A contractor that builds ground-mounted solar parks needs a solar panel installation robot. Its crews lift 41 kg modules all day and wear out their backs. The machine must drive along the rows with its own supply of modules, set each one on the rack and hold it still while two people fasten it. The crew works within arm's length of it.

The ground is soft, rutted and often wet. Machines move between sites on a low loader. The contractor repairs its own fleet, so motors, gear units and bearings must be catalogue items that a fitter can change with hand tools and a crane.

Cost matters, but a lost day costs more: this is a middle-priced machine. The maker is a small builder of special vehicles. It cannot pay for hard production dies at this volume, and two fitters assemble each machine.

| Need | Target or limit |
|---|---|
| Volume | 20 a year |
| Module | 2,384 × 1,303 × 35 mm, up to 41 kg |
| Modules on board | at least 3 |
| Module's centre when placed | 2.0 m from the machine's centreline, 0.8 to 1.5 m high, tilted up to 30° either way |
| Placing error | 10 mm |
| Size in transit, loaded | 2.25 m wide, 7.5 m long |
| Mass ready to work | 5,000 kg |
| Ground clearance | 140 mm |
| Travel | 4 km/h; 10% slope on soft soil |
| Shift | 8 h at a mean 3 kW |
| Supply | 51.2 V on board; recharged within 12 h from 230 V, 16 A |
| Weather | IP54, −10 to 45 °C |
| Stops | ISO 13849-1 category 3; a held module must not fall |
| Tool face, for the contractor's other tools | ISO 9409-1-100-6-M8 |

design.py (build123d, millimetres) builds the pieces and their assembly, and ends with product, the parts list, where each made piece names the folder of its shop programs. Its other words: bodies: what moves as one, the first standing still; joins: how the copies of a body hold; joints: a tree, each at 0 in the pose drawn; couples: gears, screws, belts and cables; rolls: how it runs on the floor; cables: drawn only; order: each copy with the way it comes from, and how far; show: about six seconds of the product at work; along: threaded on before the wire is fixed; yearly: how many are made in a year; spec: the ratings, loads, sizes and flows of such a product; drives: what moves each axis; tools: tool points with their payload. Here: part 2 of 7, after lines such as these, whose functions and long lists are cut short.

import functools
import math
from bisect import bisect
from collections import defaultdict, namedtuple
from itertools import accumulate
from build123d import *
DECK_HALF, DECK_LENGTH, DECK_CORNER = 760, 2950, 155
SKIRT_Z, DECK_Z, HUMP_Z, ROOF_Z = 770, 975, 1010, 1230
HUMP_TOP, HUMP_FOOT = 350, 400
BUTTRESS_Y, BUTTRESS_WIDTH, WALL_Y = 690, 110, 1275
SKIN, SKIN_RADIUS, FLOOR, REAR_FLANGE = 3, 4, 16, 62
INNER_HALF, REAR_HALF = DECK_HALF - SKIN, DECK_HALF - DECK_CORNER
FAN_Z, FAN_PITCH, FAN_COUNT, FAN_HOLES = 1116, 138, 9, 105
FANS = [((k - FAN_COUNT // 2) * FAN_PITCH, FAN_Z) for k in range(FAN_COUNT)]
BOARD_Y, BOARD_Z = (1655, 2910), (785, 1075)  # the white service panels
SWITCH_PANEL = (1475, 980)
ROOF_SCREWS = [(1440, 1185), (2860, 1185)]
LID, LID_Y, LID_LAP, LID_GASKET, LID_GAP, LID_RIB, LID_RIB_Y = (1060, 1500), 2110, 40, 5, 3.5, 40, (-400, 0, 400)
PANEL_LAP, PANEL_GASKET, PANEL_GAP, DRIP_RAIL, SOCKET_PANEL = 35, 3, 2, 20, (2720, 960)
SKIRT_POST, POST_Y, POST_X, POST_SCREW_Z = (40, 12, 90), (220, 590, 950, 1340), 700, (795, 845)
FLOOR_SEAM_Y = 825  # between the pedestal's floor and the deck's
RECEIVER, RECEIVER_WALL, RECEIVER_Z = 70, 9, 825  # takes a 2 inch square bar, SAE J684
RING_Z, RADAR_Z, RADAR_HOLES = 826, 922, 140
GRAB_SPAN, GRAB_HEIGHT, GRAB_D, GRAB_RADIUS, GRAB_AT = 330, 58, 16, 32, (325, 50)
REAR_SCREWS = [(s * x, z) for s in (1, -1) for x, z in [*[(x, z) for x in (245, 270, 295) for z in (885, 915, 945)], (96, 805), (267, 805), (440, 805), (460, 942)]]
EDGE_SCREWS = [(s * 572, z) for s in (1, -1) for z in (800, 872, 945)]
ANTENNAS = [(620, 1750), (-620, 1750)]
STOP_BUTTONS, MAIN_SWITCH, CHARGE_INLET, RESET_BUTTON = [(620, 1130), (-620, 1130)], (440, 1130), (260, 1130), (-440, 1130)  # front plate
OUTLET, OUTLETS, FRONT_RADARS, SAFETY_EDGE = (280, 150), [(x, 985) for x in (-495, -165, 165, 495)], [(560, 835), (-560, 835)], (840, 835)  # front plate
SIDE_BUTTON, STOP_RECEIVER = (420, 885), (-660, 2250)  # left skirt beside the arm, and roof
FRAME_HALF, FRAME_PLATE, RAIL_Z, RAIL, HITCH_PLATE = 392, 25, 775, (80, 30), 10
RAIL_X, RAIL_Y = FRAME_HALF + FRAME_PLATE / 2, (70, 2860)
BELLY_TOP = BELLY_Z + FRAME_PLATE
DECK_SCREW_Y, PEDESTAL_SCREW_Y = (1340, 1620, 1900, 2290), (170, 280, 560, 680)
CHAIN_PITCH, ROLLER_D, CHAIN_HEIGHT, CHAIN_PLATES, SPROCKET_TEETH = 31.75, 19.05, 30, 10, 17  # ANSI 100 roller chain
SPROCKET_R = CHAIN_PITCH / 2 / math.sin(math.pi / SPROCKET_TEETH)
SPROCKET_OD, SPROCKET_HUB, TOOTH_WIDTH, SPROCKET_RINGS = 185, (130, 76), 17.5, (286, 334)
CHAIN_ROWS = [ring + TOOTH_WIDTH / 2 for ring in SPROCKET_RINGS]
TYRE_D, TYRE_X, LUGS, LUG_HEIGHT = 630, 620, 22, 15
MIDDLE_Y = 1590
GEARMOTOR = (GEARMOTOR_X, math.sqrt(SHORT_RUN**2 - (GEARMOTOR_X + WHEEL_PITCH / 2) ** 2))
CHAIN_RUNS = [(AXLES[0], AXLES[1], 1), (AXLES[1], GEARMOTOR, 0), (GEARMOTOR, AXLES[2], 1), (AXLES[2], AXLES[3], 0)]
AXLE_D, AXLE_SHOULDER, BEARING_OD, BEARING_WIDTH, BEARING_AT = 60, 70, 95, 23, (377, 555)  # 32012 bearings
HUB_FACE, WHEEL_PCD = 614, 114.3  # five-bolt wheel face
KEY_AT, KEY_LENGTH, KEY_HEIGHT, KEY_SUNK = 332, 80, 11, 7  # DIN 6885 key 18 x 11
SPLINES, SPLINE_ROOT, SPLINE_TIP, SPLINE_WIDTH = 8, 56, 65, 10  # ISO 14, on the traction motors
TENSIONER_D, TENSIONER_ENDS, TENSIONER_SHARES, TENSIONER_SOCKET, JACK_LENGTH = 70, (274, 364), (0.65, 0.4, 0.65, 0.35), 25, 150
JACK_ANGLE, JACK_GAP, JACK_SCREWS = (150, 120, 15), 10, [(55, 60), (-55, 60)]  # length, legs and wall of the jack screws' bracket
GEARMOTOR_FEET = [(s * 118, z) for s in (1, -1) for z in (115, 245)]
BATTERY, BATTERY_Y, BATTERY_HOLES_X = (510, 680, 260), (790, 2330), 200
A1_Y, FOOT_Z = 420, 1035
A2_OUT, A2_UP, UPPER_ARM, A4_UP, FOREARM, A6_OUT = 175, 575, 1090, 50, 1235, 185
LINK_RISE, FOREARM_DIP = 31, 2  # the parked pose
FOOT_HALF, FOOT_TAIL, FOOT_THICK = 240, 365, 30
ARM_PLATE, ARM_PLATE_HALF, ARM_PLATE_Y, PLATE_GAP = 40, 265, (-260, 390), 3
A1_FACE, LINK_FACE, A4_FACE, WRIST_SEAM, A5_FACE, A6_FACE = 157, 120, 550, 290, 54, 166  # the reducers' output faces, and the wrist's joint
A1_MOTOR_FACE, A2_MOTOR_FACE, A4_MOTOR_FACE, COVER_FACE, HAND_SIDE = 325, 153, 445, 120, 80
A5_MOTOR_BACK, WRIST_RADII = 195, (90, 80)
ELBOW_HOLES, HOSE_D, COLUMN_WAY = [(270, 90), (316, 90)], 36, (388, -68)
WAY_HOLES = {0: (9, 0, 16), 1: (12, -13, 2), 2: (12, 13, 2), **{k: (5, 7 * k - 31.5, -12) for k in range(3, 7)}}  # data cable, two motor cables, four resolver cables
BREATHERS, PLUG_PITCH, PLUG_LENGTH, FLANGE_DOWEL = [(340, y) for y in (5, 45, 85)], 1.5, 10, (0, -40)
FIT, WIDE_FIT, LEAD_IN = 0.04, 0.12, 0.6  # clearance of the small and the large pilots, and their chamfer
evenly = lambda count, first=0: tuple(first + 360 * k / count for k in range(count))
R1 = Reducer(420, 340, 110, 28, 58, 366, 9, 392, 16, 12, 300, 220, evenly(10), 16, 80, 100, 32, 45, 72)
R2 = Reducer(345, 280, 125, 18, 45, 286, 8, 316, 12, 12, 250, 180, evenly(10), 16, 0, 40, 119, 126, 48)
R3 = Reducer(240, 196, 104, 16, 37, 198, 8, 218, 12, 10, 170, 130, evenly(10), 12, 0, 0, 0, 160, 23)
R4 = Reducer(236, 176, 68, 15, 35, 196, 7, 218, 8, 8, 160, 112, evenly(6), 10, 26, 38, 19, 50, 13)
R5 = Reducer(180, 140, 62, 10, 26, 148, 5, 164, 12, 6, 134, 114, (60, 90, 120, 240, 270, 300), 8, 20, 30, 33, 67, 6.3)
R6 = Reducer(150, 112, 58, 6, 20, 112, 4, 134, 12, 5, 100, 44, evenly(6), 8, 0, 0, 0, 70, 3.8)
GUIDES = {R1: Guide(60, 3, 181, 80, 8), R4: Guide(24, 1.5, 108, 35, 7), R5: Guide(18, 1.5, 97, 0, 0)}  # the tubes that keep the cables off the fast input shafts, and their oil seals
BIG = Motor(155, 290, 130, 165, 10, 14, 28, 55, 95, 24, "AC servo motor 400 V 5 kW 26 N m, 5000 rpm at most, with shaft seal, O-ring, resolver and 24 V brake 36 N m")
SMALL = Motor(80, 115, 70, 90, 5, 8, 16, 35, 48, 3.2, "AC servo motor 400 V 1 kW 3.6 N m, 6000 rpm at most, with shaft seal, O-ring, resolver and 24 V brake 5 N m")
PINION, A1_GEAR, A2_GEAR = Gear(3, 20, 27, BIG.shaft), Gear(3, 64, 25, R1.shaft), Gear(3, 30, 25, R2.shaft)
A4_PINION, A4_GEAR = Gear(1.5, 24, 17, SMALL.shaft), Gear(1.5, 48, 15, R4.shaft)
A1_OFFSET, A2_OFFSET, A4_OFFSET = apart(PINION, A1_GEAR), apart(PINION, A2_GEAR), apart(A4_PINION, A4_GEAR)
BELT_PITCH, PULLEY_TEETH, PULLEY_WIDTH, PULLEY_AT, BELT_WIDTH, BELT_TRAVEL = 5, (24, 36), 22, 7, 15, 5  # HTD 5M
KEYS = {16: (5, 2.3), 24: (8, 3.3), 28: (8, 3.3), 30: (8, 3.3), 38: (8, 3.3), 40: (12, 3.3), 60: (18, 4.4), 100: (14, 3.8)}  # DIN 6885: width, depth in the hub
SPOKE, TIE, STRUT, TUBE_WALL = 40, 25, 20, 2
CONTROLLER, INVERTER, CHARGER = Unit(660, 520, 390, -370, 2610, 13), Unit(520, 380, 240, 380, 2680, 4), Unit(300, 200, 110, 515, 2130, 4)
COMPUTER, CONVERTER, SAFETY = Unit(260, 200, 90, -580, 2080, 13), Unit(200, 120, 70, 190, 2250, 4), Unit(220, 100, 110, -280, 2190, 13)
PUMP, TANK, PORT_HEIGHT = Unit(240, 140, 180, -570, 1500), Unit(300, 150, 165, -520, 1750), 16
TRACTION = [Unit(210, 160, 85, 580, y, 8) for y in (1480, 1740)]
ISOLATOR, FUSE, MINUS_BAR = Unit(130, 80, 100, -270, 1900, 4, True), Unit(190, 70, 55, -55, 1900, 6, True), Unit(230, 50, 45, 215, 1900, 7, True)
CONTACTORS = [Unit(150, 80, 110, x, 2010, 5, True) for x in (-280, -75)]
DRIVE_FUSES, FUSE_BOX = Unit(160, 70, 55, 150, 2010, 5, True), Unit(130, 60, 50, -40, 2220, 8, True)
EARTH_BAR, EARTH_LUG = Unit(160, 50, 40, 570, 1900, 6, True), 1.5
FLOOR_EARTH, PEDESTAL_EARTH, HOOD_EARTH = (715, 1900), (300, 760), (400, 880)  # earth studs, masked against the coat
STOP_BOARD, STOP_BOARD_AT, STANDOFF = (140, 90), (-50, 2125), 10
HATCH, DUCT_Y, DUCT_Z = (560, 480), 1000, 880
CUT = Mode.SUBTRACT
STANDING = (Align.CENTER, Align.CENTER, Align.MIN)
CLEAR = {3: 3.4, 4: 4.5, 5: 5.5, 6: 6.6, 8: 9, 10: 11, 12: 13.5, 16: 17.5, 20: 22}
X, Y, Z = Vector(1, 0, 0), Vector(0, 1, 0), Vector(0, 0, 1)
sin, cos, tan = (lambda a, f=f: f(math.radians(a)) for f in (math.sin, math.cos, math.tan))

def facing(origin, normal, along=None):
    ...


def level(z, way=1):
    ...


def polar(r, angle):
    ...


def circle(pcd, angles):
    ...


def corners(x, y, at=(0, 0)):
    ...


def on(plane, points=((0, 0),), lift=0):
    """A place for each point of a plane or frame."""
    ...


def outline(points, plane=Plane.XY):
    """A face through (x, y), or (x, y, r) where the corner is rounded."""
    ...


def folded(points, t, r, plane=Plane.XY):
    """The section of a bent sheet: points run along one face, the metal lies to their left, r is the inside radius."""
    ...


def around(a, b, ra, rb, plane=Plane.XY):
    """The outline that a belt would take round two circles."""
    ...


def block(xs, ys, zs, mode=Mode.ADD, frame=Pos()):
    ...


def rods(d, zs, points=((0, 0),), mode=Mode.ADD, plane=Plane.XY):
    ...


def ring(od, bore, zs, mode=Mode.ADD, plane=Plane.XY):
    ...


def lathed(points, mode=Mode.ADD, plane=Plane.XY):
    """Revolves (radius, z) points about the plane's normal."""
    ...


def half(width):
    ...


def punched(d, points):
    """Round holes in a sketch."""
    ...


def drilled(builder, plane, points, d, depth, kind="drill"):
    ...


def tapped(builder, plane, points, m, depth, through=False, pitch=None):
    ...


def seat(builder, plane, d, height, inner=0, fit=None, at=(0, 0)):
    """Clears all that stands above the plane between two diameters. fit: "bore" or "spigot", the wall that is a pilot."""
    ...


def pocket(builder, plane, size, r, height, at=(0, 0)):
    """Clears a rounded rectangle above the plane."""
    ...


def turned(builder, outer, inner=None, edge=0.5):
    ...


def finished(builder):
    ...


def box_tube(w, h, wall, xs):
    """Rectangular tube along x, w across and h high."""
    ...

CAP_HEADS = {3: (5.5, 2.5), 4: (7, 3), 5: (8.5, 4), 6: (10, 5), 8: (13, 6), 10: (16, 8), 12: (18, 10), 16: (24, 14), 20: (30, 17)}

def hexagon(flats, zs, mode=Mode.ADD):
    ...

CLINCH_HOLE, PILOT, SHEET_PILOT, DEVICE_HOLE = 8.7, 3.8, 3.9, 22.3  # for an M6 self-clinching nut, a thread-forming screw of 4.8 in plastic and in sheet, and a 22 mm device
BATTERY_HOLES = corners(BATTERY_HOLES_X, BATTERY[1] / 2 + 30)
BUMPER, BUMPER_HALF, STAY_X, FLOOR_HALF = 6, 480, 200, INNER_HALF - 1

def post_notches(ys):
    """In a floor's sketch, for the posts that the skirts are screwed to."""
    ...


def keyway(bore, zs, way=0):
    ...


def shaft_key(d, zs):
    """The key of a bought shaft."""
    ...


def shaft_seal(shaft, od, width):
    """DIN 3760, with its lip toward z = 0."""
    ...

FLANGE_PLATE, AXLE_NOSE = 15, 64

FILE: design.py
KEY_SEAT = facing((AXLE_D / 2 - KEY_SUNK, 0, KEY_AT), X, Z)


def make_axle():
    start, shoulder, hub = SPROCKET_RINGS[0] + 1, BEARING_AT[1] + BEARING_WIDTH, HUB_FACE - FLANGE_PLATE
    with BuildPart() as axle:
        turned(axle, [(AXLE_D - 0.04, start), (AXLE_D - 0.04, BEARING_AT[0] - 2), (AXLE_D + 0.015, BEARING_AT[0] - 1), (AXLE_D + 0.015, shoulder), (AXLE_SHOULDER, shoulder), (AXLE_SHOULDER, hub), (AXLE_NOSE, hub), (AXLE_NOSE, HUB_FACE + 8)])
        pocket(axle, KEY_SEAT, (KEY_LENGTH, KEYS[AXLE_D][0]), KEYS[AXLE_D][0] / 2, KEY_SUNK + 0.5)
        tapped(axle, level(start, -1), [(0, 0)], 16, 32)
    return finished(axle)


def make_axle_key():
    with BuildPart() as key:
        with BuildSketch():
            SlotOverall(KEY_LENGTH - 0.2, KEYS[AXLE_D][0] - 0.03)
        extrude(amount=KEY_HEIGHT)
    return key.part


def make_wheel_flange():
    with BuildPart() as flange:
        ring(148, AXLE_NOSE + 0.4, (-FLANGE_PLATE, 0))
        tapped(flange, Plane.XY, circle(WHEEL_PCD, evenly(5, 90)), 12, FLANGE_PLATE, through=True)
    return finished(flange)


def make_axle_washer():
    with BuildPart() as washer:
        ring(SPROCKET_HUB[1], CLEAR[16], (-8, 0))
    return finished(washer)


def tooth_gap(angle):
    """From tip to tip round one roller seat: each flank is an arc about the next roller. Three points for each of three arcs."""
    step, seat_r = 360 / SPROCKET_TEETH, ROLLER_D / 2 + 0.1
    centre, flank_r, tip_r = Vector(polar(SPROCKET_R, angle)), CHAIN_PITCH - seat_r, SPROCKET_OD / 2 + 0.5
    flanks = []
    for s in (-1, 1):
        other = Vector(polar(SPROCKET_R, angle + s * step))
        spread = math.degrees(math.acos((tip_r**2 + SPROCKET_R**2 - flank_r**2) / (2 * tip_r * SPROCKET_R)))
        tip, root = Vector(polar(tip_r, angle + s * (step - spread))), centre + (other - centre).normalized() * seat_r
        flanks.append([tip, other + (tip + root - other * 2).normalized() * flank_r, root])
    return [flanks[0], [flanks[0][2], centre * (1 - seat_r / SPROCKET_R), flanks[1][2]], flanks[1][::-1]]


def spline_outline(play=0):
    """The keys of a straight-sided spline, joined inside its root circle."""
    inner, tip, side = SPLINE_ROOT / 2 - 3, SPLINE_TIP / 2 - 3 * play, SPLINE_WIDTH / 2 - play / 2
    return [tuple(Vector(x, y).rotate(Axis.Z, angle))[:2] for angle in evenly(SPLINES) for x, y in ((inner, -side), (tip, -side), (tip, side), (inner, side))]


def sprocket(bore):
    """Two rings of teeth; keyed for an axle, splined for a motor."""
    (a, b), end, (waist, boss) = SPROCKET_RINGS, BEARING_AT[0], SPROCKET_HUB
    with BuildPart() as wheel:
        turned(wheel, [(SPROCKET_OD, a), (SPROCKET_OD, a + TOOTH_WIDTH), (waist, a + TOOTH_WIDTH), (waist, b), (SPROCKET_OD, b), (SPROCKET_OD, b + TOOTH_WIDTH), (boss, b + TOOTH_WIDTH), (boss, end)], [(bore, a), (bore, end)], edge=0.8)
        for angle in evenly(SPROCKET_TEETH):
            arcs = tooth_gap(angle)
            rim = [arcs[2][2], Vector(polar(SPROCKET_OD / 2 + 4, angle)), arcs[0][0]]
            extrude(level(a) * Face(Wire([Edge.make_three_point_arc(*points) for points in (*arcs, rim)])), end - a, Z, mode=CUT)
        if bore == AXLE_D:
            keyway(bore, (a, end))
        else:
            extrude(outline(spline_outline(), level(a)), end - a, Z, mode=CUT)
    return finished(wheel)


def make_sprocket():
    return sprocket(AXLE_D)


def make_motor_sprocket():
    return sprocket(SPLINE_ROOT)


def make_chain(a, b):
    """Side plates and rollers from the sprocket at a, which is its origin, to the one at b."""
    far, gap = Vector(b) - Vector(a), TOOTH_WIDTH + 1.5
    way, step = far.normalized(), 360 / SPROCKET_TEETH
    heading = math.degrees(math.atan2(way.Y, way.X))
    seated = [[centre + Vector(polar(SPROCKET_R, k * step)) for k in range(-SPROCKET_TEETH, 2 * SPROCKET_TEETH) if abs(k * step - middle) <= 90] for centre, middle in ((Vector(), heading + 180), (far, heading))]
    rollers = seated[0] + seated[1]
    for start, stop, s in ((seated[0][-1], seated[1][0], 1), (seated[1][-1], seated[0][0], -1)):
        line = Z.cross(way) * (-s * SPROCKET_R)
        free = [line + way * (p.dot(way) + k * s * math.sqrt(CHAIN_PITCH**2 - (p - line).cross(way).Z ** 2)) for p, k in ((start, 1), (stop, -1))]
        links = round((free[1] - free[0]).length / CHAIN_PITCH)
        rollers += [free[0] + (free[1] - free[0]) * (k / links) for k in range(links + 1)]
    with BuildPart() as chain:
        band = around((0, 0), far, *[SPROCKET_R + CHAIN_HEIGHT / 2] * 2) - around((0, 0), far, *[SPROCKET_R - CHAIN_HEIGHT / 2] * 2)
        for s in (1, -1):
            extrude(Pos(0, 0, s * gap / 2) * band, CHAIN_PLATES, Z * s)
        rods(ROLLER_D, half(gap), [(p.X, p.Y) for p in rollers])
    return chain.part


def make_wheel_chain():
    return make_chain(*CHAIN_RUNS[0][:2])


def make_short_chain():
    return make_chain(*CHAIN_RUNS[1][:2])


def make_long_chain():
    return make_chain(*CHAIN_RUNS[2][:2])


def make_tensioner():
    """A shoe across both rows of chain; two jack screws stand in it and push it down."""
    with BuildPart() as shoe:
        turned(shoe, [(TENSIONER_D, z) for z in TENSIONER_ENDS], edge=1)
        drilled(shoe, facing((0, TENSIONER_D / 2, 0), Y, Z), [(z, 0) for z in CHAIN_ROWS], 20.5, TENSIONER_SOCKET)
    return finished(shoe)


JACKS = [(0, FRAME_HALF - row) for row in CHAIN_ROWS]


def make_jack_bracket():
    """Rolled angle, about its heel: y points away from the frame plate, z up."""
    length, leg, wall = JACK_ANGLE
    with BuildPart() as bracket:
        block(half(length), (0, leg), (0, wall))
        block(half(length), (0, wall), (0, leg))
        drilled(bracket, facing((0, 0, 0), -Y), JACK_SCREWS, CLEAR[16], wall)
        tapped(bracket, level(0, -1), [(x, -y) for x, y in JACKS], 20, wall, through=True)
    return finished(bracket)


GEARMOTOR_HEIGHT = TYRE_D / 2 + GEARMOTOR[1] - BELLY_TOP - FRAME_PLATE


def make_traction_motor():
    with BuildPart() as case:
        lathed([(0, -255), (62, -255, 8), (62, -200), (88, -200), (88, 70), (100, 70), (100, 235), (62, 274), (37.7, 274), (37.7, 200), (55, 200), (55, 180), (0, 180)])
        block(half(272), (-GEARMOTOR_HEIGHT, 18 - GEARMOTOR_HEIGHT), (95, 265))
        block(half(150), (-GEARMOTOR_HEIGHT, -60), (100, 230))
        block(half(110), (60, 125), (-150, -30))
        rods(CLEAR[16], (0, 18), [(x, -z) for x, z in GEARMOTOR_FEET], CUT, facing((0, -GEARMOTOR_HEIGHT, 0), Y))
    return case.part


def make_traction_shaft():
    start, end, r = SPROCKET_RINGS[0], BEARING_AT[0] - 1, SPLINE_ROOT / 2 - 0.02
    with BuildPart() as shaft:
        lathed([(0, 180.2), (54.8, 180.2), (54.8, 199.8), (37.5, 199.8), (37.5, start), (r, start), (r, end - 1), (r - 1, end), (0, end)])
        extrude(outline(spline_outline(0.08), level(start)), end - start - 2, Z)
        rods(16, (end - 36, end), mode=CUT)
    return shaft.part


def both_sides(points):
    """A section that is the same on both sides of z = 0, from its upper half."""
    return [*points, *[(r, -z, *corner) for r, z, *corner in points[::-1]]]


def make_drive_tyre():
    crown = TYRE_D / 2 - LUG_HEIGHT
    tread = [(0, crown), (45, crown - 1), (95, crown - 8), (128, crown - 24), (146, crown - 58)]  # z, radius
    with BuildPart() as tyre:
        lathed(both_sides([(crown - 12, 40), (crown - 20, 95), (crown - 60, 132), (190, 136), (130, 100), (114.5, 100), (114.5, 112), (130, 112), (150, 140), (168, 146), (172, 151), (182, 151), (186, 148), *[(r, z) for z, r in tread[:0:-1]]]))
        ribs = []
        for z, r in [*[(-z, r) for z, r in tread[:0:-1]], *tread]:
            lean = (abs(z) / 146) ** 3 * 0.8
            out = Vector(math.sqrt(1 - lean**2), 0, math.copysign(lean, z))
            points = [Vector(r, side * w, z) + out * h for side, w, h in ((-1, 14, -5), (1, 14, -5), (1, 7, LUG_HEIGHT * (1 - 0.5 * lean) - 0.08), (-1, 7, LUG_HEIGHT * (1 - 0.5 * lean) - 0.08))]
            ribs.append(Wire.make_polygon(points).rotate(Axis.Z, -18 * (1 - (1 - abs(z) / 146) ** 1.6)))
        lug = Solid.make_loft(ribs, ruled=True)
        add([lug.rotate(Axis.Z, a) for a in evenly(LUGS, 270)])
    return tyre.part


def make_drive_rim():
    face = HUB_FACE - TYRE_X
    with BuildPart() as rim:
        lathed(both_sides([(110, 116), (128, 116), (128, 112), (114.5, 112)]))
        lathed([(AXLE_NOSE / 2 + 0.3, face), (84, face), (111, face + 24), (111, face + 30), (82, face + 5), (AXLE_NOSE / 2 + 0.3, face + 5)])
        rods(CLEAR[12], (face, face + 5), circle(WHEEL_PCD, evenly(5, 90)), CUT)
    return rim.part


def make_battery():
    width, length, height = BATTERY
    with BuildPart() as pack:
        block(half(width), half(length), (0, height))
        fillet(pack.edges().filter_by(Axis.Z), 15)
        block(half(width - 50), half(length + 110), (0, 6))
        rods(CLEAR[10], (0, 6), BATTERY_HOLES, CUT)
        rods(34, (height, height + 25), [(x, length / 2 - 50) for x in (-60, 0, 60)])
    return pack.part


# ================================================================ Deck
FLOOR_TOP = RAIL_Z + FLOOR
CORNER_MIDDLE = ((DECK_HALF + REAR_HALF) / 2, DECK_CORNER / 2)
CORNERS = [facing((s * CORNER_MIDDLE[0], CORNER_MIDDLE[1], 0), (s, -1, 0), (1, s, 0)) for s in (1, -1)]  # outsides of the two cut corners; y is the height
PANEL_SCREWS = [(BOARD_Y[0] + 16 + k * (BOARD_Y[1] - BOARD_Y[0] - 32) / 8, BOARD_Z[0] + 16 + j * (BOARD_Z[1] - BOARD_Z[0] - 32) / 2) for k in range(9) for j in range(3) if j != 1 or k in (0, 8)]  # close enough to keep the gasket squeezed
SWITCH_SCREWS = [(SWITCH_PANEL[0] + s * 145, SWITCH_PANEL[1]) for s in (1, -1)]
RADAR_SCREWS = [(s * RADAR_HOLES / 2, RADAR_Z) for s in (1, -1)]
UNITS = [CONTROLLER, INVERTER, CHARGER, COMPUTER, CONVERTER, SAFETY, PUMP, TANK, *TRACTION, ISOLATOR, FUSE, *CONTACTORS, DRIVE_FUSES, MINUS_BAR, EARTH_BAR, FUSE_BOX]
PANEL, PANEL_MIDDLE = (BOARD_Y[1] - BOARD_Y[0], BOARD_Z[1] - BOARD_Z[0]), (sum(BOARD_Y) / 2, sum(BOARD_Z) / 2)
PANEL_HOLES = [(y - PANEL_MIDDLE[0], z - PANEL_MIDDLE[1]) for y, z in PANEL_SCREWS]
SOCKET_AT, SOCKET_SCREWS = (SOCKET_PANEL[0] - PANEL_MIDDLE[0], SOCKET_PANEL[1] - PANEL_MIDDLE[1]), [(-112, 0), (112, 0)]
LID_SCREWS = [p for v in (0.2, 0.6, 1) for p in corners((LID[0] - LID_LAP) / 2, v * (LID[1] - LID_LAP) / 2)] + corners((LID[0] - LID_LAP) / 6, (LID[1] - LID_LAP) / 2)
SKIRT_SCREWS, FRONT_SCREWS = ([(u, z) for u in places for z in POST_SCREW_Z] for places in (POST_Y, (POST_X, -POST_X)))
OUTLET_SCREWS = corners(OUTLET[0] / 2 + 12, OUTLET[1] / 2 + 12)
FRONT_RADAR_SCREWS = [(x + u, z) for x, z in FRONT_RADARS for u, _ in RADAR_SCREWS]
EDGE_BOLTS = [(s * (SAFETY_EDGE[0] / 2 + 14), SAFETY_EDGE[1]) for s in (1, -1)]
GRAB_RAILS = [Pos(0, GRAB_AT[1]), *[Pos(s * GRAB_AT[0], A1_Y) * Rot(0, 0, 90) for s in (1, -1)]]


def deck_plan(rear, front):
    """The room inside the skirts, from rear to front."""
    cut = REAR_HALF - SKIN * math.sqrt(2) - 0.2
    right = [(cut + rear, rear, SKIN_RADIUS + 2), (INNER_HALF, INNER_HALF - cut, SKIN_RADIUS + 2), (INNER_HALF, front)]
    return right + [(-x, *rest) for x, *rest in right[::-1]]


def unit_feet(unit):
    """Small units stand on two screws, the others on four."""
    x = unit.length / 2 + 12
    return corners(x, unit.width / 2 - 20) if unit.width > 160 else [(x, 0), (-x, 0)]


def board_holes(size):
    return corners(size[0] / 2 - 5, size[1] / 2 - 5)


def make_deck_floor():
    """Closes the frame's box above, and carries the electrics and the hood."""
    with BuildPart() as floor:
        with BuildSketch():
            add(outline([(FLOOR_HALF, FLOOR_SEAM_Y), (FLOOR_HALF, DECK_LENGTH - SKIN - 1, 6), (-FLOOR_HALF, DECK_LENGTH - SKIN - 1, 6), (-FLOOR_HALF, FLOOR_SEAM_Y)]))
            post_notches([y for y in POST_Y if y > FLOOR_SEAM_Y])
            with Locations((POST_X, DECK_LENGTH - SKIN), (-POST_X, DECK_LENGTH - SKIN)):
                Rectangle(SKIRT_POST[0], 2 * SKIRT_POST[1], mode=CUT)
            with Locations((0, MIDDLE_Y)):
                RectangleRounded(*HATCH, 40, mode=CUT)
            punched(80, [(0, DUCT_Y)])  # for the trailer's cable
        extrude(amount=FLOOR)
        drilled(floor, level(FLOOR), [(s * RAIL_X, y) for s in (1, -1) for y in DECK_SCREW_Y], CLEAR[8], FLOOR)
        tapped(floor, level(FLOOR), [(u.x + x, u.y + y) for u in UNITS for x, y in unit_feet(u)] + [FLOOR_EARTH], 6, FLOOR, through=True)
        tapped(floor, level(FLOOR), [(STOP_BOARD_AT[0] + x, STOP_BOARD_AT[1] + y) for x, y in board_holes(STOP_BOARD)], 3, 6)
    return finished(floor)


def deck_side(s):
    """One side with its cut corner, and the flange that the rear plate is screwed to; s is 1 on the right."""
    wall, corner, flange = facing((s * DECK_HALF, 0, 0), X, Y), CORNERS[s < 0], facing((0, SKIN, 0), -Y)
    with BuildPart() as side:
        plan = [(s * x, y) for x, y in ((REAR_HALF - REAR_FLANGE, SKIN), (REAR_HALF + SKIN, SKIN), (DECK_HALF, DECK_CORNER), (DECK_HALF, DECK_LENGTH))][::s]
        extrude(folded(plan, SKIN, SKIN_RADIUS, level(SKIRT_Z)), ROOF_Z - SKIRT_Z, Z)
        extrude(outline([(0, DECK_Z), (BUTTRESS_Y, DECK_Z), (WALL_Y, ROOF_Z), (WALL_Y, ROOF_Z + 1), (0, ROOF_Z + 1)], wall), 300, X, both=True, mode=CUT)
        (y0, y1), (z0, z1) = (BOARD_Y[0] + PANEL_LAP, BOARD_Y[1] - PANEL_LAP), (BOARD_Z[0] + PANEL_LAP, BOARD_Z[1] - PANEL_LAP)
        extrude(outline([(y0, z0, 20), (y1, z0, 20), (y1, z1, 20), (y0, z1, 20)], wall), 5, X, both=True, mode=CUT)
        for plane, d, points in ((wall, CLINCH_HOLE, PANEL_SCREWS + SWITCH_SCREWS), (wall, CLEAR[6] + 0.4, ROOF_SCREWS + SKIRT_SCREWS), (wall, 20, [SWITCH_PANEL]), (flange, CLINCH_HOLE, [p for p in EDGE_SCREWS if p[0] * s > 0]),
                                 (corner, CLINCH_HOLE, RADAR_SCREWS), (corner, 16, [(0, RADAR_Z)]), (corner, CLEAR[20], [(0, RING_Z)]), *[(wall, DEVICE_HOLE, [SIDE_BUTTON])] * (s < 0)):
            rods(d, (-5, 5), points, CUT, plane)
    return finished(side)


def make_right_side():
    return deck_side(1)


def make_left_side():
    return deck_side(-1)


def deck_line(width):
    return [(width, DECK_Z), (HUMP_FOOT, DECK_Z), (HUMP_TOP, HUMP_Z), (-HUMP_TOP, HUMP_Z), (-HUMP_FOOT, DECK_Z), (-width, DECK_Z)]


def make_deck_top():
    with BuildPart() as top:
        extrude(folded(deck_line(INNER_HALF), SKIN, SKIN_RADIUS, Plane.XZ), WALL_Y, Y)
        lip = REAR_HALF - REAR_FLANGE - 1
        extrude(outline([(-lip, 2 * SKIN), (-lip, SKIN), (lip, SKIN), (lip, 2 * SKIN), *deck_plan(2 * SKIN, WALL_Y)]), ROOF_Z, Z, mode=Mode.INTERSECT)
        with BuildSketch():
            with Locations((0, A1_Y + sum(ARM_PLATE_Y) / 2)):
                RectangleRounded(*plate_outline(PLATE_GAP))
            with Locations(*[place for rail in GRAB_RAILS for place in on(rail, [(s * GRAB_SPAN / 2, 0) for s in (1, -1)])]):
                Circle((GRAB_D + 0.3) / 2)
        extrude(amount=ROOF_Z, mode=CUT)
    return finished(top)


def plate_outline(gap):
    """Width, length and corner radius, so far outside the arm plate."""
    return 2 * (ARM_PLATE_HALF + gap), ARM_PLATE_Y[1] - ARM_PLATE_Y[0] + 2 * gap, 20 + gap


def make_plate_seal():
    """A rubber L section in the gap round the arm plate, with a lip on the deck."""
    with BuildPart() as seal:
        for gap, z, height in ((PLATE_GAP + 0.6, -6, 6), (12, 0, 3)):
            with BuildSketch(level(z)):
                RectangleRounded(*plate_outline(gap))
                RectangleRounded(*plate_outline(0), mode=CUT)
            extrude(amount=height)
    return seal.part


def make_rear_plate():
    with BuildPart() as plate:
        with BuildSketch():
            add(outline([(-REAR_HALF, SKIRT_Z, 3), (REAR_HALF, SKIRT_Z, 3), *[(*p, 3) for p in deck_line(REAR_HALF)]]))
            with Locations((0, RECEIVER_Z)):
                RectangleRounded(RECEIVER + 3, RECEIVER + 3, 8, mode=CUT)
            punched(CLEAR[6] + 0.4, REAR_SCREWS + EDGE_SCREWS)
        extrude(amount=SKIN)
    return finished(plate)


def fan_screws():
    return [p for fan in FANS for p in corners(FAN_HOLES / 2, FAN_HOLES / 2, fan)]


def make_fan_wall():
    with BuildPart() as wall:
        with BuildSketch():
            with Locations((0, (FLOOR_TOP + ROOF_Z) / 2)):
                Rectangle(2 * INNER_HALF, ROOF_Z - FLOOR_TOP)
            punched(114, FANS)  # 120 mm fans
            punched(CLEAR[5], fan_screws())
            punched(CLINCH_HOLE, [HOOD_EARTH])
            with Locations((0, DUCT_Z)):
                SlotOverall(500, 100, mode=CUT)  # cable way
        extrude(amount=SKIN)
    return finished(wall)


def make_front_plate():
    """With the outlets for the cooling air."""
    with BuildPart() as plate:
        with BuildSketch():
            with Locations((0, (SKIRT_Z + ROOF_Z) / 2)):
                Rectangle(2 * INNER_HALF, ROOF_Z - SKIRT_Z)
            with Locations(*OUTLETS):
                RectangleRounded(*OUTLET, 8, mode=CUT)
            punched(SHEET_PILOT, [(x + u, z + v) for x, z in OUTLETS for u, v in OUTLET_SCREWS])
            punched(DEVICE_HOLE, [*STOP_BUTTONS, MAIN_SWITCH, CHARGE_INLET, RESET_BUTTON])
            punched(CLINCH_HOLE, FRONT_RADAR_SCREWS + EDGE_BOLTS)
            punched(16, [*FRONT_RADARS, (0, SAFETY_EDGE[1])])
            punched(CLEAR[6] + 0.4, FRONT_SCREWS)
        extrude(amount=SKIN)
    return finished(plate)


BUTTRESS_SLOPE = math.degrees(math.atan2(ROOF_Z - DECK_Z, WALL_Y - BUTTRESS_Y))


def make_buttress_strip():
    """Lies on the cheek's slope, from its foot."""
    with BuildPart() as strip:
        run = (WALL_Y - BUTTRESS_Y) / cos(BUTTRESS_SLOPE)
        block(half(BUTTRESS_WIDTH), (SKIN / tan(BUTTRESS_SLOPE), run - SKIN * tan(BUTTRESS_SLOPE)), (-SKIN, 0))
    return finished(strip)


def make_buttress_cheek():
    with BuildPart() as cheek:
        start, drop = BUTTRESS_Y + SKIN / sin(BUTTRESS_SLOPE), SKIN / cos(BUTTRESS_SLOPE)
        extrude(outline([(start + 8, DECK_Z), (WALL_Y, DECK_Z), (WALL_Y, ROOF_Z - drop), (start + 8, DECK_Z + 8 * tan(BUTTRESS_SLOPE))]), SKIN / 2, Z, both=True)
    return finished(cheek)


def make_roof():
    """Seam-welded to all four walls."""
    with BuildPart() as roof:
        x, low = INNER_HALF, ROOF_Z - 70
        extrude(folded([(x, low), (x, ROOF_Z), (-x, ROOF_Z), (-x, low)], SKIN, SKIN_RADIUS, Plane.XZ.offset(-WALL_Y - SKIN)), DECK_LENGTH - WALL_Y - 2 * SKIN, Y)
        rods(CLINCH_HOLE, (-DECK_HALF, DECK_HALF), ROOF_SCREWS, CUT, Plane.YZ)
        with BuildSketch(level(low)):
            with Locations((0, LID_Y)):
                RectangleRounded(LID[0] - 2 * LID_LAP, LID[1] - 2 * LID_LAP, 20)
        extrude(amount=ROOF_Z - low, mode=CUT)
        for d, points in ((CLEAR[16], ANTENNAS), (DEVICE_HOLE, [STOP_RECEIVER]), (CLINCH_HOLE, [(x, LID_Y + y) for x, y in LID_SCREWS])):
            rods(d, (low, ROOF_Z), points, CUT)
    return finished(roof)


def cover_sheet(size, holes, thickness, lap=0, more=()):
    """A flat cover, or with a lap the gasket under its rim. more: further holes, as diameter and points."""
    with BuildPart() as sheet:
        with BuildSketch():
            RectangleRounded(*size, 6)
            if lap:
                RectangleRounded(size[0] - 2 * lap, size[1] - 2 * lap, 20, mode=CUT)
            for d, points in ((CLEAR[6] + 0.4, holes), *more):
                punched(d, points)
        extrude(amount=thickness)
    return finished(sheet)


def make_lid():
    """Lies over the roof's opening on its gasket, so that rain runs off it."""
    return cover_sheet(LID, LID_SCREWS, SKIN)


def make_lid_gasket():
    return cover_sheet(LID, LID_SCREWS, LID_GASKET, LID_LAP)


def make_lid_rib():
    with BuildPart() as rib:
        box_tube(LID_RIB, LID_RIB, TUBE_WALL, half(LID[0] - 2 * LID_LAP - 20))
    return finished(rib)


def make_service_panel():
    return cover_sheet(PANEL, PANEL_HOLES, SKIN)


def make_socket_door():
    """The right service panel, which carries the socket panel."""
    return cover_sheet(PANEL, PANEL_HOLES, SKIN, more=[(30, [SOCKET_AT]), (SHEET_PILOT, [(SOCKET_AT[0] + u, SOCKET_AT[1]) for u, _ in SOCKET_SCREWS])])


def make_panel_gasket():
    return cover_sheet(PANEL, PANEL_HOLES, PANEL_GASKET, PANEL_LAP)


def make_drip_rail():
    """Above a service panel, about its heel: y points away from the wall, z up."""
    with BuildPart() as rail:
        block(half(PANEL[0] + 40), (0, DRIP_RAIL), (0, SKIN))
        block(half(PANEL[0] + 40), (0, SKIN), (0, DRIP_RAIL))
    return finished(rail)


def make_socket_panel():
    with BuildPart() as panel:
        with BuildSketch():
            RectangleRounded(250, 105, 8)
        extrude(amount=6)
        for y in (-25, 25):
            lathed([(0, 6), (22, 6), (22, 14), (18, 14), (18, 30, 4), (0, 30)], plane=facing((50, y, 0), Z))
        lathed([(0, 6), (30, 6), (30, 18, 4), (0, 18)], plane=facing((-45, 0, 0), Z))
        rods(CLEAR[5], (0, 6), SOCKET_SCREWS, CUT)
    return panel.part


def make_outlet_louvre():
    """Its blades slope down and outward."""
    width, height = OUTLET
    with BuildPart() as louvre:
        block(half(width + 40), half(height + 40), (0, 5))
        block(half(width + 8), half(height + 8), (0, 30))
        block(half(width), half(height), (0, 30), CUT)
        for k in range(8):
            top = height / 2 + 2 - 17.5 * k
            extrude(outline([(top, 10), (top - 20, 30), (top - 23, 30), (top - 3, 10)], Plane.YZ), width / 2 + 1, X, both=True)
        rods(CLEAR[5], (0, 5), OUTLET_SCREWS, CUT)
    return louvre.part


def make_outlet_mat():
    with BuildPart() as mat:
        block(*map(half, OUTLET), (0, 10))
    return mat.part


def make_safety_edge():
    """Across the front."""
    length = SAFETY_EDGE[0]
    with BuildPart() as edge:
        block(half(length + 56), half(60), (0, 4))
        extrude(outline([(-30, 4), (30, 4), (30, 100, 28), (-30, 100, 28)], Plane.YZ), length / 2, X, both=True)
        rods(CLEAR[6], (0, 4), [(x, 0) for x, _ in EDGE_BOLTS], CUT)
    return edge.part

def make_grab_rail():
    """Its legs stand in holes of the deck."""
    with BuildPart() as rail:
        with BuildLine(Plane.XZ) as path:
            FilletPolyline((-GRAB_SPAN / 2, -SKIN), (-GRAB_SPAN / 2, GRAB_HEIGHT), (GRAB_SPAN / 2, GRAB_HEIGHT), (GRAB_SPAN / 2, -SKIN), radius=GRAB_RADIUS)
        with BuildSketch(level(-SKIN)):
            with Locations((-GRAB_SPAN / 2, 0)):
                Circle(GRAB_D / 2)
        sweep(path=path.line)
    return finished(rail)


def make_tow_ring():
    with BuildPart() as eye:
        lathed([(0, -26), (9, -26), (10, -25), (10, 0), (21, 0), (21, 8), (14, 20), (0, 20)])
        with Locations(Pos(0, 0, 62) * Rot(0, 90, 0)):
            Torus(46, 10)
    return eye.part


def make_corner_radar():
    with BuildPart() as radar:
        with BuildSketch():
            RectangleRounded(165, 80, 8)
        extrude(amount=26)
        block(half(150), half(66), (23, 26), CUT)
        for s in (1, -1):
            block(half(158), half(5), (22, 26), frame=Rot(0, 0, s * 24))
        screws = [(x, 0) for x, _ in RADAR_SCREWS]
        rods(CLEAR[6], (0, 26), screws, CUT)
        rods(12, (10, 26), screws, CUT)
    return radar.part


def make_switch_panel():
    with BuildPart() as panel:
        with BuildSketch():
            RectangleRounded(335, 175, 10)
        extrude(amount=7)
        block(half(200), (-14, 14), (5, 7), CUT)
        rods(22, (7, 11), [(x, -52) for x in (-75, -25, 25, 75)])
        rods(CLEAR[6], (0, 7), [(y - SWITCH_PANEL[0], 0) for y, _ in SWITCH_SCREWS], CUT)
    return panel.part


def make_fan():
    with BuildPart() as fan:
        with BuildSketch():
            RectangleRounded(120, 120, 6)
            Circle(57, mode=CUT)
            punched(PILOT, corners(FAN_HOLES / 2, FAN_HOLES / 2))
        extrude(amount=38)
        rods(46, (0, 38))
        for angle in evenly(4, 45):
            block((20, 59), half(6), (34, 38), frame=Rot(0, 0, angle))
        for angle in evenly(5):
            block((20, 54), half(34), half(2), frame=Rot(0, 0, angle) * Pos(0, 0, 17) * Rot(40, 0, 0))
    return fan.part


FILTER_FRAME, FILTER_MAT = 7, 4


def filter_window():
    return outline([(sx * x, sy * y) for sx, sy in ((1, 1), (-1, 1), (-1, -1), (1, -1)) for x, y in ((58, 36), (36, 58))[:: sx * sy]])


def make_filter_frame():
    with BuildPart() as frame:
        with BuildSketch():
            RectangleRounded(130, 130, 8)
            add(filter_window(), mode=CUT)
            punched(CLEAR[5], corners(FAN_HOLES / 2, FAN_HOLES / 2))
        extrude(amount=FILTER_FRAME)
        rods(32, (FILTER_MAT, FILTER_FRAME))
        block(half(120), half(2), (FILTER_MAT, FILTER_FRAME))
    return frame.part


def make_filter_mat():
    with BuildPart() as mat:
        extrude(filter_window(), FILTER_MAT, Z)
    return mat.part


def make_antenna():
    with BuildPart() as antenna:
        lathed([(0, -20), (8, -20), (8, 0), (76, 0), (78, 10), (70, 32, 20), (0, 40)])
    return antenna.part


def panel_device(head):
    """A 22 mm device: its head outside, its threaded barrel through the plate."""
    with BuildPart() as device:
        lathed([(0, -50), (10, -50), (10, -16), (11, -15), (11, 0), *head, (0, head[-1][1])])
    return device.part


def make_device_nut():
    with BuildPart() as nut:
        hexagon(27, (0, 6))
        rods(22, (0, 6), mode=CUT)
    return nut.part


def make_stop_button():
    return panel_device([(15, 0), (15, 12), (10, 12), (10, 20), (20, 20), (20, 32, 8)])


def make_reset_button():
    return panel_device([(15, 0), (15, 10), (11, 10), (11, 12)])


def make_stop_receiver():
    return panel_device([(45, 0), (45, 18, 10)])


def make_main_switch():
    return panel_device([(34, 0), (34, 10), (22, 14), (18, 36)])


def make_charge_inlet():
    return panel_device([(36, 0), (36, 8), (30, 8), (30, 34, 4)])


def ports(unit):
    """The places of a unit's keyed sockets or terminals, one for each cable: in a row on its top, or toward the rear."""
    face = level(unit.height) if unit.top else facing((0, -unit.width / 2, min(unit.height / 2, 60)), -Y)
    return on(face, [((k + 0.5 - unit.ports / 2) * (unit.length - 16) / unit.ports, 0) for k in range(unit.ports)])


def electric_unit(unit, fins=True):
    """A cased unit on its foot plate."""
    with BuildPart() as case:
        block(half(unit.length), half(unit.width), (0, unit.height))
        fillet(case.edges().filter_by(Axis.Z), 6)
        if fins:
            with Locations((0, 0, unit.height)), GridLocations(unit.length / 12, 0, 10, 1):
                Box(unit.length / 22, unit.width, 24, mode=CUT)
        block(half(unit.length + 48), half(unit.width - 16), (0, 4))
        rods(7.5, (0, 4), unit_feet(unit), CUT)
        with Locations(*ports(unit)):
            Cylinder(min(14, (unit.length - 16) / unit.ports / 2 - 1.5), PORT_HEIGHT, align=STANDING)
    return case.part


def make_arm_controller():
    return electric_unit(CONTROLLER, fins=False)


def make_arm_inverter():
    return electric_unit(INVERTER)


def make_charger():
    return electric_unit(CHARGER)


def make_computer():
    return electric_unit(COMPUTER)


def make_converter():
    return electric_unit(CONVERTER)


def make_traction_inverter():
    return electric_unit(TRACTION[0])


def make_contactor():
    return electric_unit(CONTACTORS[0], fins=False)


def make_fuse():
    return electric_unit(FUSE, fins=False)


def make_isolator():
    return electric_unit(ISOLATOR, fins=False)


def make_drive_fuses():
    return electric_unit(DRIVE_FUSES, fins=False)


def make_minus_bar():
    return electric_unit(MINUS_BAR, fins=False)


def make_earth_bar():
    return electric_unit(EARTH_BAR, fins=False)


def make_earth_lug():
    """Its barrel points along y."""
    with BuildPart() as lug:
        extrude(around((0, 0), (0, 14), 6, 4), EARTH_LUG, Z)
        rods(8, (12, 30), plane=facing((0, 0, 4.5), Y))
        rods(CLEAR[6], (0, EARTH_LUG), mode=CUT)
    return lug.part


def make_fuse_box():
    return electric_unit(FUSE_BOX, fins=False)


def make_safety_controller():
    return electric_unit(SAFETY, fins=False)


def lying_unit(unit, profile):
    """A round unit that lies along x on a cradle."""
    with BuildPart() as case:
        lathed(profile, plane=facing((-unit.length / 2, 0, unit.width / 2 + 12), X))
        block(half(unit.length * 0.6), half(unit.width / 2), (0, unit.width / 4))
        block(half(unit.length + 48), half(unit.width / 2), (0, 4))
        rods(7.5, (0, 4), unit_feet(unit), CUT)
        rods(18, (unit.width, unit.height + 10), [(unit.length / 4, 0)])
    return case.part


def make_vacuum_pump():
    r = PUMP.width / 2
    return lying_unit(PUMP, [(0, 0), (r - 12, 0, 10), (r - 12, 140), (r, 140), (r, PUMP.length, 6), (0, PUMP.length)])


def make_vacuum_tank():
    r = TANK.width / 2
    return lying_unit(TANK, [(0, 0), (r, 0, 50), (r, TANK.length, 50), (0, TANK.length)])


def make_board_spacer():
    with BuildPart() as spacer:
        ring(6, CLEAR[3], (0, STANDOFF))
    return spacer.part


def bare_board(size):
    with BuildPart() as board:
        with BuildSketch():
            Rectangle(*size)
            punched(3.2, board_holes(size))
        extrude(amount=1.6)
    return board.part


def make_stop_board():
    return bare_board(STOP_BOARD)


# ================================================================ Arm: frames in the parked pose
BASE = Pos(0, A1_Y, FOOT_Z)
COLUMN = BASE * facing((0, 0, 0), -X, Z).location  # x up, z toward the upper arm
LINK = COLUMN * Pos(A2_UP, -A2_OUT) * Rot(0, 0, 90 - LINK_RISE)  # x from A2 to A3
ELBOW = LINK * Pos(UPPER_ARM, 0) * Rot(0, 0, LINK_RISE - FOREARM_DIP + 180)  # x along the forearm, y up
WRIST = ELBOW * Pos(FOREARM, A4_UP) * Rot(90, 0, 0)  # at the wrist centre, y along A5
FLIP = Rot(180, 0, 0)
# Each reducer's z is its output's direction, and its x points to the motor where that stands beside the axis
AXIS1 = COLUMN * facing((A1_FACE, 0, 0), -X, Y).location
AXIS2 = COLUMN * Pos(A2_UP, -A2_OUT, LINK_FACE)
AXIS3 = ELBOW * Pos(0, 0, LINK_FACE)
AXIS4 = ELBOW * facing((A4_FACE, A4_UP, 0), X, -Y).location
AXIS5 = WRIST * facing((0, -A5_FACE, 0), Y).location
AXIS6 = WRIST * facing((A6_FACE, 0, 0), X, -Y).location
OUTPUT1, OUTPUT2, OUTPUT3 = BASE * level(A1_FACE, -1).location, LINK * Pos(0, 0, LINK_FACE), LINK * Pos(UPPER_ARM, 0, LINK_FACE)
MOTOR1 = AXIS1 * Pos(A1_OFFSET, 0, A1_FACE - A1_MOTOR_FACE)
MOTOR2 = AXIS2 * Pos(A2_OFFSET, 0, -LINK_FACE - A2_MOTOR_FACE)
MOTOR3 = AXIS3 * Pos(0, 0, -R3.length)
MOTOR4 = AXIS4 * Pos(A4_OFFSET, 0, A4_MOTOR_FACE - A4_FACE)
MOTOR5 = WRIST * facing((-A5_MOTOR_BACK, -COVER_FACE, 0), -Y).location
MOTOR6 = AXIS6 * Pos(0, 0, -R6.length)
TUBE = AXIS4
TUBE_LENGTH = FOREARM - WRIST_SEAM - A4_FACE
WRIST_COVER = WRIST * facing((0, -COVER_FACE, 0), -Y).location
TOOL = AXIS6 * Pos(0, 0, A6_OUT - A6_FACE)  # the flange face: x across, y up
OUTPUT_WALLS = {R1: 29, R2: 25, R3: 20, R4: 16, R5: 10, R6: 7}
STOCK, FACING = 3, 7  # machining stock, and the height that a facing cut clears


def seen_from(frame, place):
    return Plane(frame.inverse() * place)


def case_holes(r):
    return circle(r.case_pcd, evenly(r.case_count, 180 / r.case_count))


def output_holes(r):
    return circle(r.out_pcd, r.out_angles)


def motor_holes(m):
    return circle(m.pcd, evenly(4, 45))


def radial(frame, r, angle, z):
    """The plane that looks outward from a frame's z axis."""
    return Plane(frame * Rot(0, 0, angle) * facing((r, 0, z), X).location)


def zero_mark(builder, link, axis, r, z):
    """Stands opposite the mark on the reducer's case in the parked pose, where the axis is mastered; the resolver gives the rest of the motor's turn."""
    drilled(builder, radial(link.inverse() * axis, r + 1, 180, z), [(0, 0)], 4, 4)


def plug_hole(builder, plane, wall):
    """M16 x 1.5 for a flush screw plug, and on through a thick wall."""
    tapped(builder, plane, [(0, 0)], 16, wall if wall < 25 else PLUG_LENGTH + 4, through=wall < 25, pitch=PLUG_PITCH)
    if wall >= 25:
        drilled(builder, plane, [(0, 0)], 10, wall)


def make_reducer_case(r, motor=None):
    """With a motor: its back wall is that motor's flange."""
    wall, middle = (16 if motor is SMALL else 22) if motor else 6, (motor.shaft + 12 if motor else r.shaft + 4) / 2 + 0.2
    with BuildPart() as case:
        lathed([(middle, -r.length), (r.pilot / 2 - 1, -r.length), (r.pilot / 2, 1 - r.length), (r.pilot / 2, -r.back), (r.flange / 2, -r.back), (r.flange / 2, -r.front, 2), (r.nose / 2, -r.front),
                (r.nose / 2, -r.step), (r.out_d / 2 + 0.2, -r.step), (r.out_d / 2 + 0.2, wall - r.length), (middle, wall - r.length)])
        rods(CLEAR[r.case_m], (-r.back, -r.front), case_holes(r), CUT)
        rods(4, (-2, 1), mode=CUT, plane=radial(Pos(), r.flange / 2, 180, -(r.front + r.back) / 2))  # zero mark
        if motor:
            rods(motor.pilot + FIT, (-r.length, 4 - r.length), mode=CUT)
            rods(motor.m, (-r.length, wall - 2 - r.length), motor_holes(motor), CUT)
    return case.part


def make_reducer_output(r, motor=None):
    wall, middle = (16 if motor is SMALL else 22) if motor else 6, (motor.shaft + 12 if motor else r.shaft + 4) / 2 + 0.2
    bore = GUIDES[r].d + 0.1 if r in GUIDES else 0
    with BuildPart() as output:
        lathed([(bore / 2, -8), (bore / 2, 0), (r.out_d / 2 - 0.6, 0), (r.out_d / 2, -0.6), (r.out_d / 2, wall + 0.2 - r.length), (middle, wall + 0.2 - r.length), (middle, -8)])
        rods(r.out_m, (-2 * r.out_m, 0), output_holes(r), CUT)
        if r is R6:
            rods(8.05, (-10, 0), [FLANGE_DOWEL], CUT)
    return output.part


def make_reducer_input(r, motor=None):
    with BuildPart() as shaft:
        if motor:
            rods(motor.shaft + 12, (5 - r.length, -8.2))
            rods(motor.shaft, (-r.length, motor.reach + 2 - r.length), mode=CUT)
            keyway(motor.shaft, (-r.length, motor.reach + 2 - r.length))
        else:
            end, width = -r.length - r.reach, {R4: A4_GEAR.width, R5: PULLEY_WIDTH}.get(r, A1_GEAR.width)
            lathed([(r.bore / 2, end), (r.shaft / 2 - 0.5, end), (r.shaft / 2 + 0.015, end + 0.5), (r.shaft / 2 + 0.015, end + width), (r.shaft / 2 + 2, end + width), (r.shaft / 2 + 2, -8.2), (r.bore / 2, -8.2)])
            shaft_key(r.shaft, (end + 1, end + width))
            if r.bore:
                rods(r.bore, (end, 0), mode=CUT)
    return shaft.part


def guide_tube(r):
    """Bonded into the reducer's slow output; x runs back from that face."""
    guide = GUIDES[r]
    with BuildPart() as tube:
        ring(guide.d, guide.d - 2 * guide.wall, (0, guide.length), plane=facing((0, 0, 0), X))
    return finished(tube)


def make_a1_guide_tube():
    return guide_tube(R1)


def make_a4_guide_tube():
    return guide_tube(R4)


def make_a5_guide_tube():
    return guide_tube(R5)


def make_guide_seal(r):
    return shaft_seal(GUIDES[r].d, GUIDES[r].seal, GUIDES[r].seal_width)


def make_screw_plug():
    with BuildPart() as plug:
        lathed([(0, -PLUG_LENGTH), (7, -PLUG_LENGTH), (8, 1 - PLUG_LENGTH), (8, 0), (0, 0)])
        hexagon(8, (-5, 0), CUT)
    return plug.part


def make_breather():
    with BuildPart() as breather:
        lathed([(0, -10), (5.5, -10), (6, -9), (6, 0, 1), (0, 0)])
    return breather.part


def make_hose_grommet():
    with BuildPart() as grommet:
        ring(HOSE_D + 4.6, HOSE_D, (-20, 0))
    return grommet.part


def make_cable_grommet():
    """Split, with a hole for each cable that leaves the column toward the motors and the resolver box."""
    with BuildPart() as grommet:
        rods(50.6, (0, 14))
        for d, u, v in WAY_HOLES.values():
            rods(d, (0, 14), [(u, v)], CUT)
    return grommet.part


def make_motor_stator(m):
    """Flange, winding, brake and resolver in one case; the screws lie in flutes along its corners."""
    a, flute = m.frame / 2, CAP_HEADS[m.m][0] + 3
    plugs = 0.14 * m.frame
    with BuildPart() as stator:
        block((-a, a), (-a, a), (-0.94 * m.length, 0))
        fillet(stator.edges().filter_by(Axis.Z), 12 if m is SMALL else 14)
        for angle in evenly(4, 45):
            extrude(around(polar(m.pcd / 2, angle), polar(m.pcd, angle), flute / 2, flute / 2, level(-m.flange)), m.length, -Z, mode=CUT)
        extrude(outline(circle((m.pcd - flute) / cos(22.5), evenly(8, 22.5)), level(-m.length)), 0.06 * m.length, Z)
        rods(m.pilot, (0, 3))
        if m is SMALL:
            rods(plugs, (-m.length - 8, -m.length), [(0, s * plugs) for s in (1, -1)])
        else:
            rods(28, (0, 26 if m is BIG else 20), [(s * 22, 0.72 * m.length) for s in (1, -1)], plane=facing((-a, 0, 0), -X, Y))
        rods(1.2 * m.m, (-m.flange, 0), motor_holes(m), CUT)
        rods(m.shaft + 4.4, (-0.75 * m.length, 3), mode=CUT)
        rods(m.rotor + 1.4, (-0.66 * m.length - 0.3, -0.14 * m.length + 0.3), mode=CUT)
    return stator.part


def make_motor_rotor(m):
    seat_from, r = (m.reach - PINION.width if m is BIG else PULLEY_AT), m.shaft / 2 - 0.015
    with BuildPart() as rotor:
        lathed([(0, 0.3 - 0.75 * m.length), (m.shaft / 2 + 2, 0.3 - 0.75 * m.length), (m.shaft / 2 + 2, 3), (r, 3), (r, m.reach - 0.5), (r - 0.5, m.reach), (0, m.reach)])
        rods(m.rotor, (-0.66 * m.length, -0.14 * m.length))
        shaft_key(m.shaft, (seat_from, m.reach - 1))
    return rotor.part


def gear_outline(gear):
    """Involute teeth of 20 degrees with a tooth on x, and backlash of a twentieth of the module."""
    m, count = gear.module, gear.teeth
    pitch_r, base_r = m * count / 2, m * count / 2 * cos(20)
    involute = lambda r: math.degrees(math.sqrt((r / base_r) ** 2 - 1) - math.acos(base_r / r))
    width = lambda r: math.degrees((math.pi / 2 - 0.05) * m / 2 / pitch_r) + involute(pitch_r) - involute(r)
    low, tip, root = max(base_r + 0.01 * m, pitch_r - 0.85 * m), pitch_r + m, pitch_r - 1.25 * m
    flank = [(r, width(r)) for r in (low + (tip - low) * (k / 4) ** 1.5 for k in range(5))]
    land = 180 / count - math.degrees(0.3 * m / root)
    edges = []
    for angle in evenly(count):
        spot = lambda r, a: Vector(polar(r, angle + a))
        for s in (1, -1):
            heel = [spot(root, s * land), spot(root + 0.36 * (low - root), s * (0.25 * land + 0.75 * flank[0][1])), spot(low, s * flank[0][1])]
            edges += [Edge.make_spline([spot(r, s * a) for r, a in flank]), Edge.make_three_point_arc(*heel)]
        edges += [Edge.make_three_point_arc(spot(tip, -flank[-1][1]), spot(tip, 0), spot(tip, flank[-1][1])), Edge.make_three_point_arc(spot(root, land), spot(root, 180 / count), spot(root, 360 / count - land))]
    return Face(Wire(edges))


def spur_gear(gear):
    with BuildPart() as wheel:
        r, tip, lead = gear.bore / 2, gear.module * (gear.teeth + 2) / 2, 0.5
        bore = [(r + lead, gear.width), (r, gear.width - lead), (r, lead), (r + lead, 0)]
        wheel.profile = [(tip, 0), (tip, gear.width), *bore]
        extrude(gear_outline(gear), gear.width, Z)
        lathed([*bore, (0, 0), (0, gear.width)], CUT)
        keyway(gear.bore, (0, gear.width))
    return finished(wheel)


def make_pinion():
    return spur_gear(PINION)


def make_a1_gear():
    return spur_gear(A1_GEAR)


def make_a2_gear():
    return spur_gear(A2_GEAR)


def make_a4_pinion():
    return spur_gear(A4_PINION)


def make_a4_gear():
    return spur_gear(A4_GEAR)


def pulley_r(teeth):
    return teeth * BELT_PITCH / math.tau - 0.57


def pulley(teeth, bore, flange):
    r = pulley_r(teeth)
    with BuildPart() as wheel:
        rods(2 * r, (0, PULLEY_WIDTH))
        rods(3.2, (2, PULLEY_WIDTH - 2), circle(2 * r - 1, evenly(teeth)), CUT)
        for zs in ((0, 2), (PULLEY_WIDTH - 2, PULLEY_WIDTH)):
            rods(2 * (r + flange), zs)
        rods(bore, (0, PULLEY_WIDTH), mode=CUT)
        keyway(bore, (0, PULLEY_WIDTH))
    return wheel.part


def make_motor_pulley():
    return pulley(PULLEY_TEETH[0], SMALL.shaft, 3.5)


def make_reducer_pulley():
    """Has no flanges, so that the belt slides on."""
    return pulley(PULLEY_TEETH[1], R5.shaft, -2.2)


def make_wrist_belt():
    small, large = map(pulley_r, PULLEY_TEETH)
    with BuildPart() as belt:
        for back, mode in ((1.7, Mode.ADD), (0, CUT)):
            extrude(around((0, 0), (A5_MOTOR_BACK, 0), small + back, large + back), BELT_WIDTH / 2, Z, both=True, mode=mode)
    return belt.part


# ================================================================ Arm: castings. A skin holds the machining stock, a core its prints
def reducer_seat(builder, plane, r, land, thread):
    """The face, pilot bore and screw circle for a reducer's case; plane is the reducer's own."""
    face = plane.offset(-r.back)
    seat(builder, face, r.flange + 14, FACING, r.pilot - 24)
    seat(builder, face.offset(-land), r.pilot + WIDE_FIT, land, r.pilot - 24, "bore")
    tapped(builder, face, case_holes(r), r.case_m, thread)


def output_seat(builder, plane, r, d, recess, inner=0):
    """The face, pilot recess and screw holes that take a reducer's output."""
    face = Plane(plane.location * FLIP)
    seat(builder, face.offset(recess), d, FACING, r.out_d - 30)
    seat(builder, face, r.out_d + WIDE_FIT, recess, inner, "bore")
    drilled(builder, face, output_holes(r), CLEAR[r.out_m], OUTPUT_WALLS[r] + 2)


def motor_seat(builder, face, m, wall, hole, thread):
    """face looks at the motor."""
    seat(builder, face.offset(-4), m.pilot + FIT, 4, fit="bore")
    seat(builder, face.offset(-wall - 1), hole, wall - 3)
    tapped(builder, face, motor_holes(m), m.m, thread)


BASE_PLUG = facing((0, -177.5, 104), (0, -cos(17.5), sin(17.5)))


@functools.cache
def base_skin():
    top = A1_FACE + 5 + STOCK
    with BuildPart() as skin:
        with BuildSketch(level(-STOCK)):
            with Locations((0, (FOOT_TAIL - FOOT_HALF) / 2)):
                RectangleRounded(2 * FOOT_HALF, FOOT_TAIL + FOOT_HALF, 45)
        extrude(amount=FOOT_THICK + STOCK, taper=2)
        lathed([(0, 0), (234, 0), (234, FOOT_THICK), (196, FOOT_THICK + 14, 50), (164, 145, 60), (163, top), (0, top)])
    return skin.part


@functools.cache
def base_core():
    ceiling, top = A1_FACE - OUTPUT_WALLS[R1], A1_FACE + 5 + STOCK
    with BuildPart() as core:
        lathed([(0, -50), (196, -50), (200, -STOCK), (178, FOOT_THICK + 10, 30), (150, ceiling, 14), (45, ceiling), (44, top), (42, top + 40), (0, top + 40)])
    return core.part
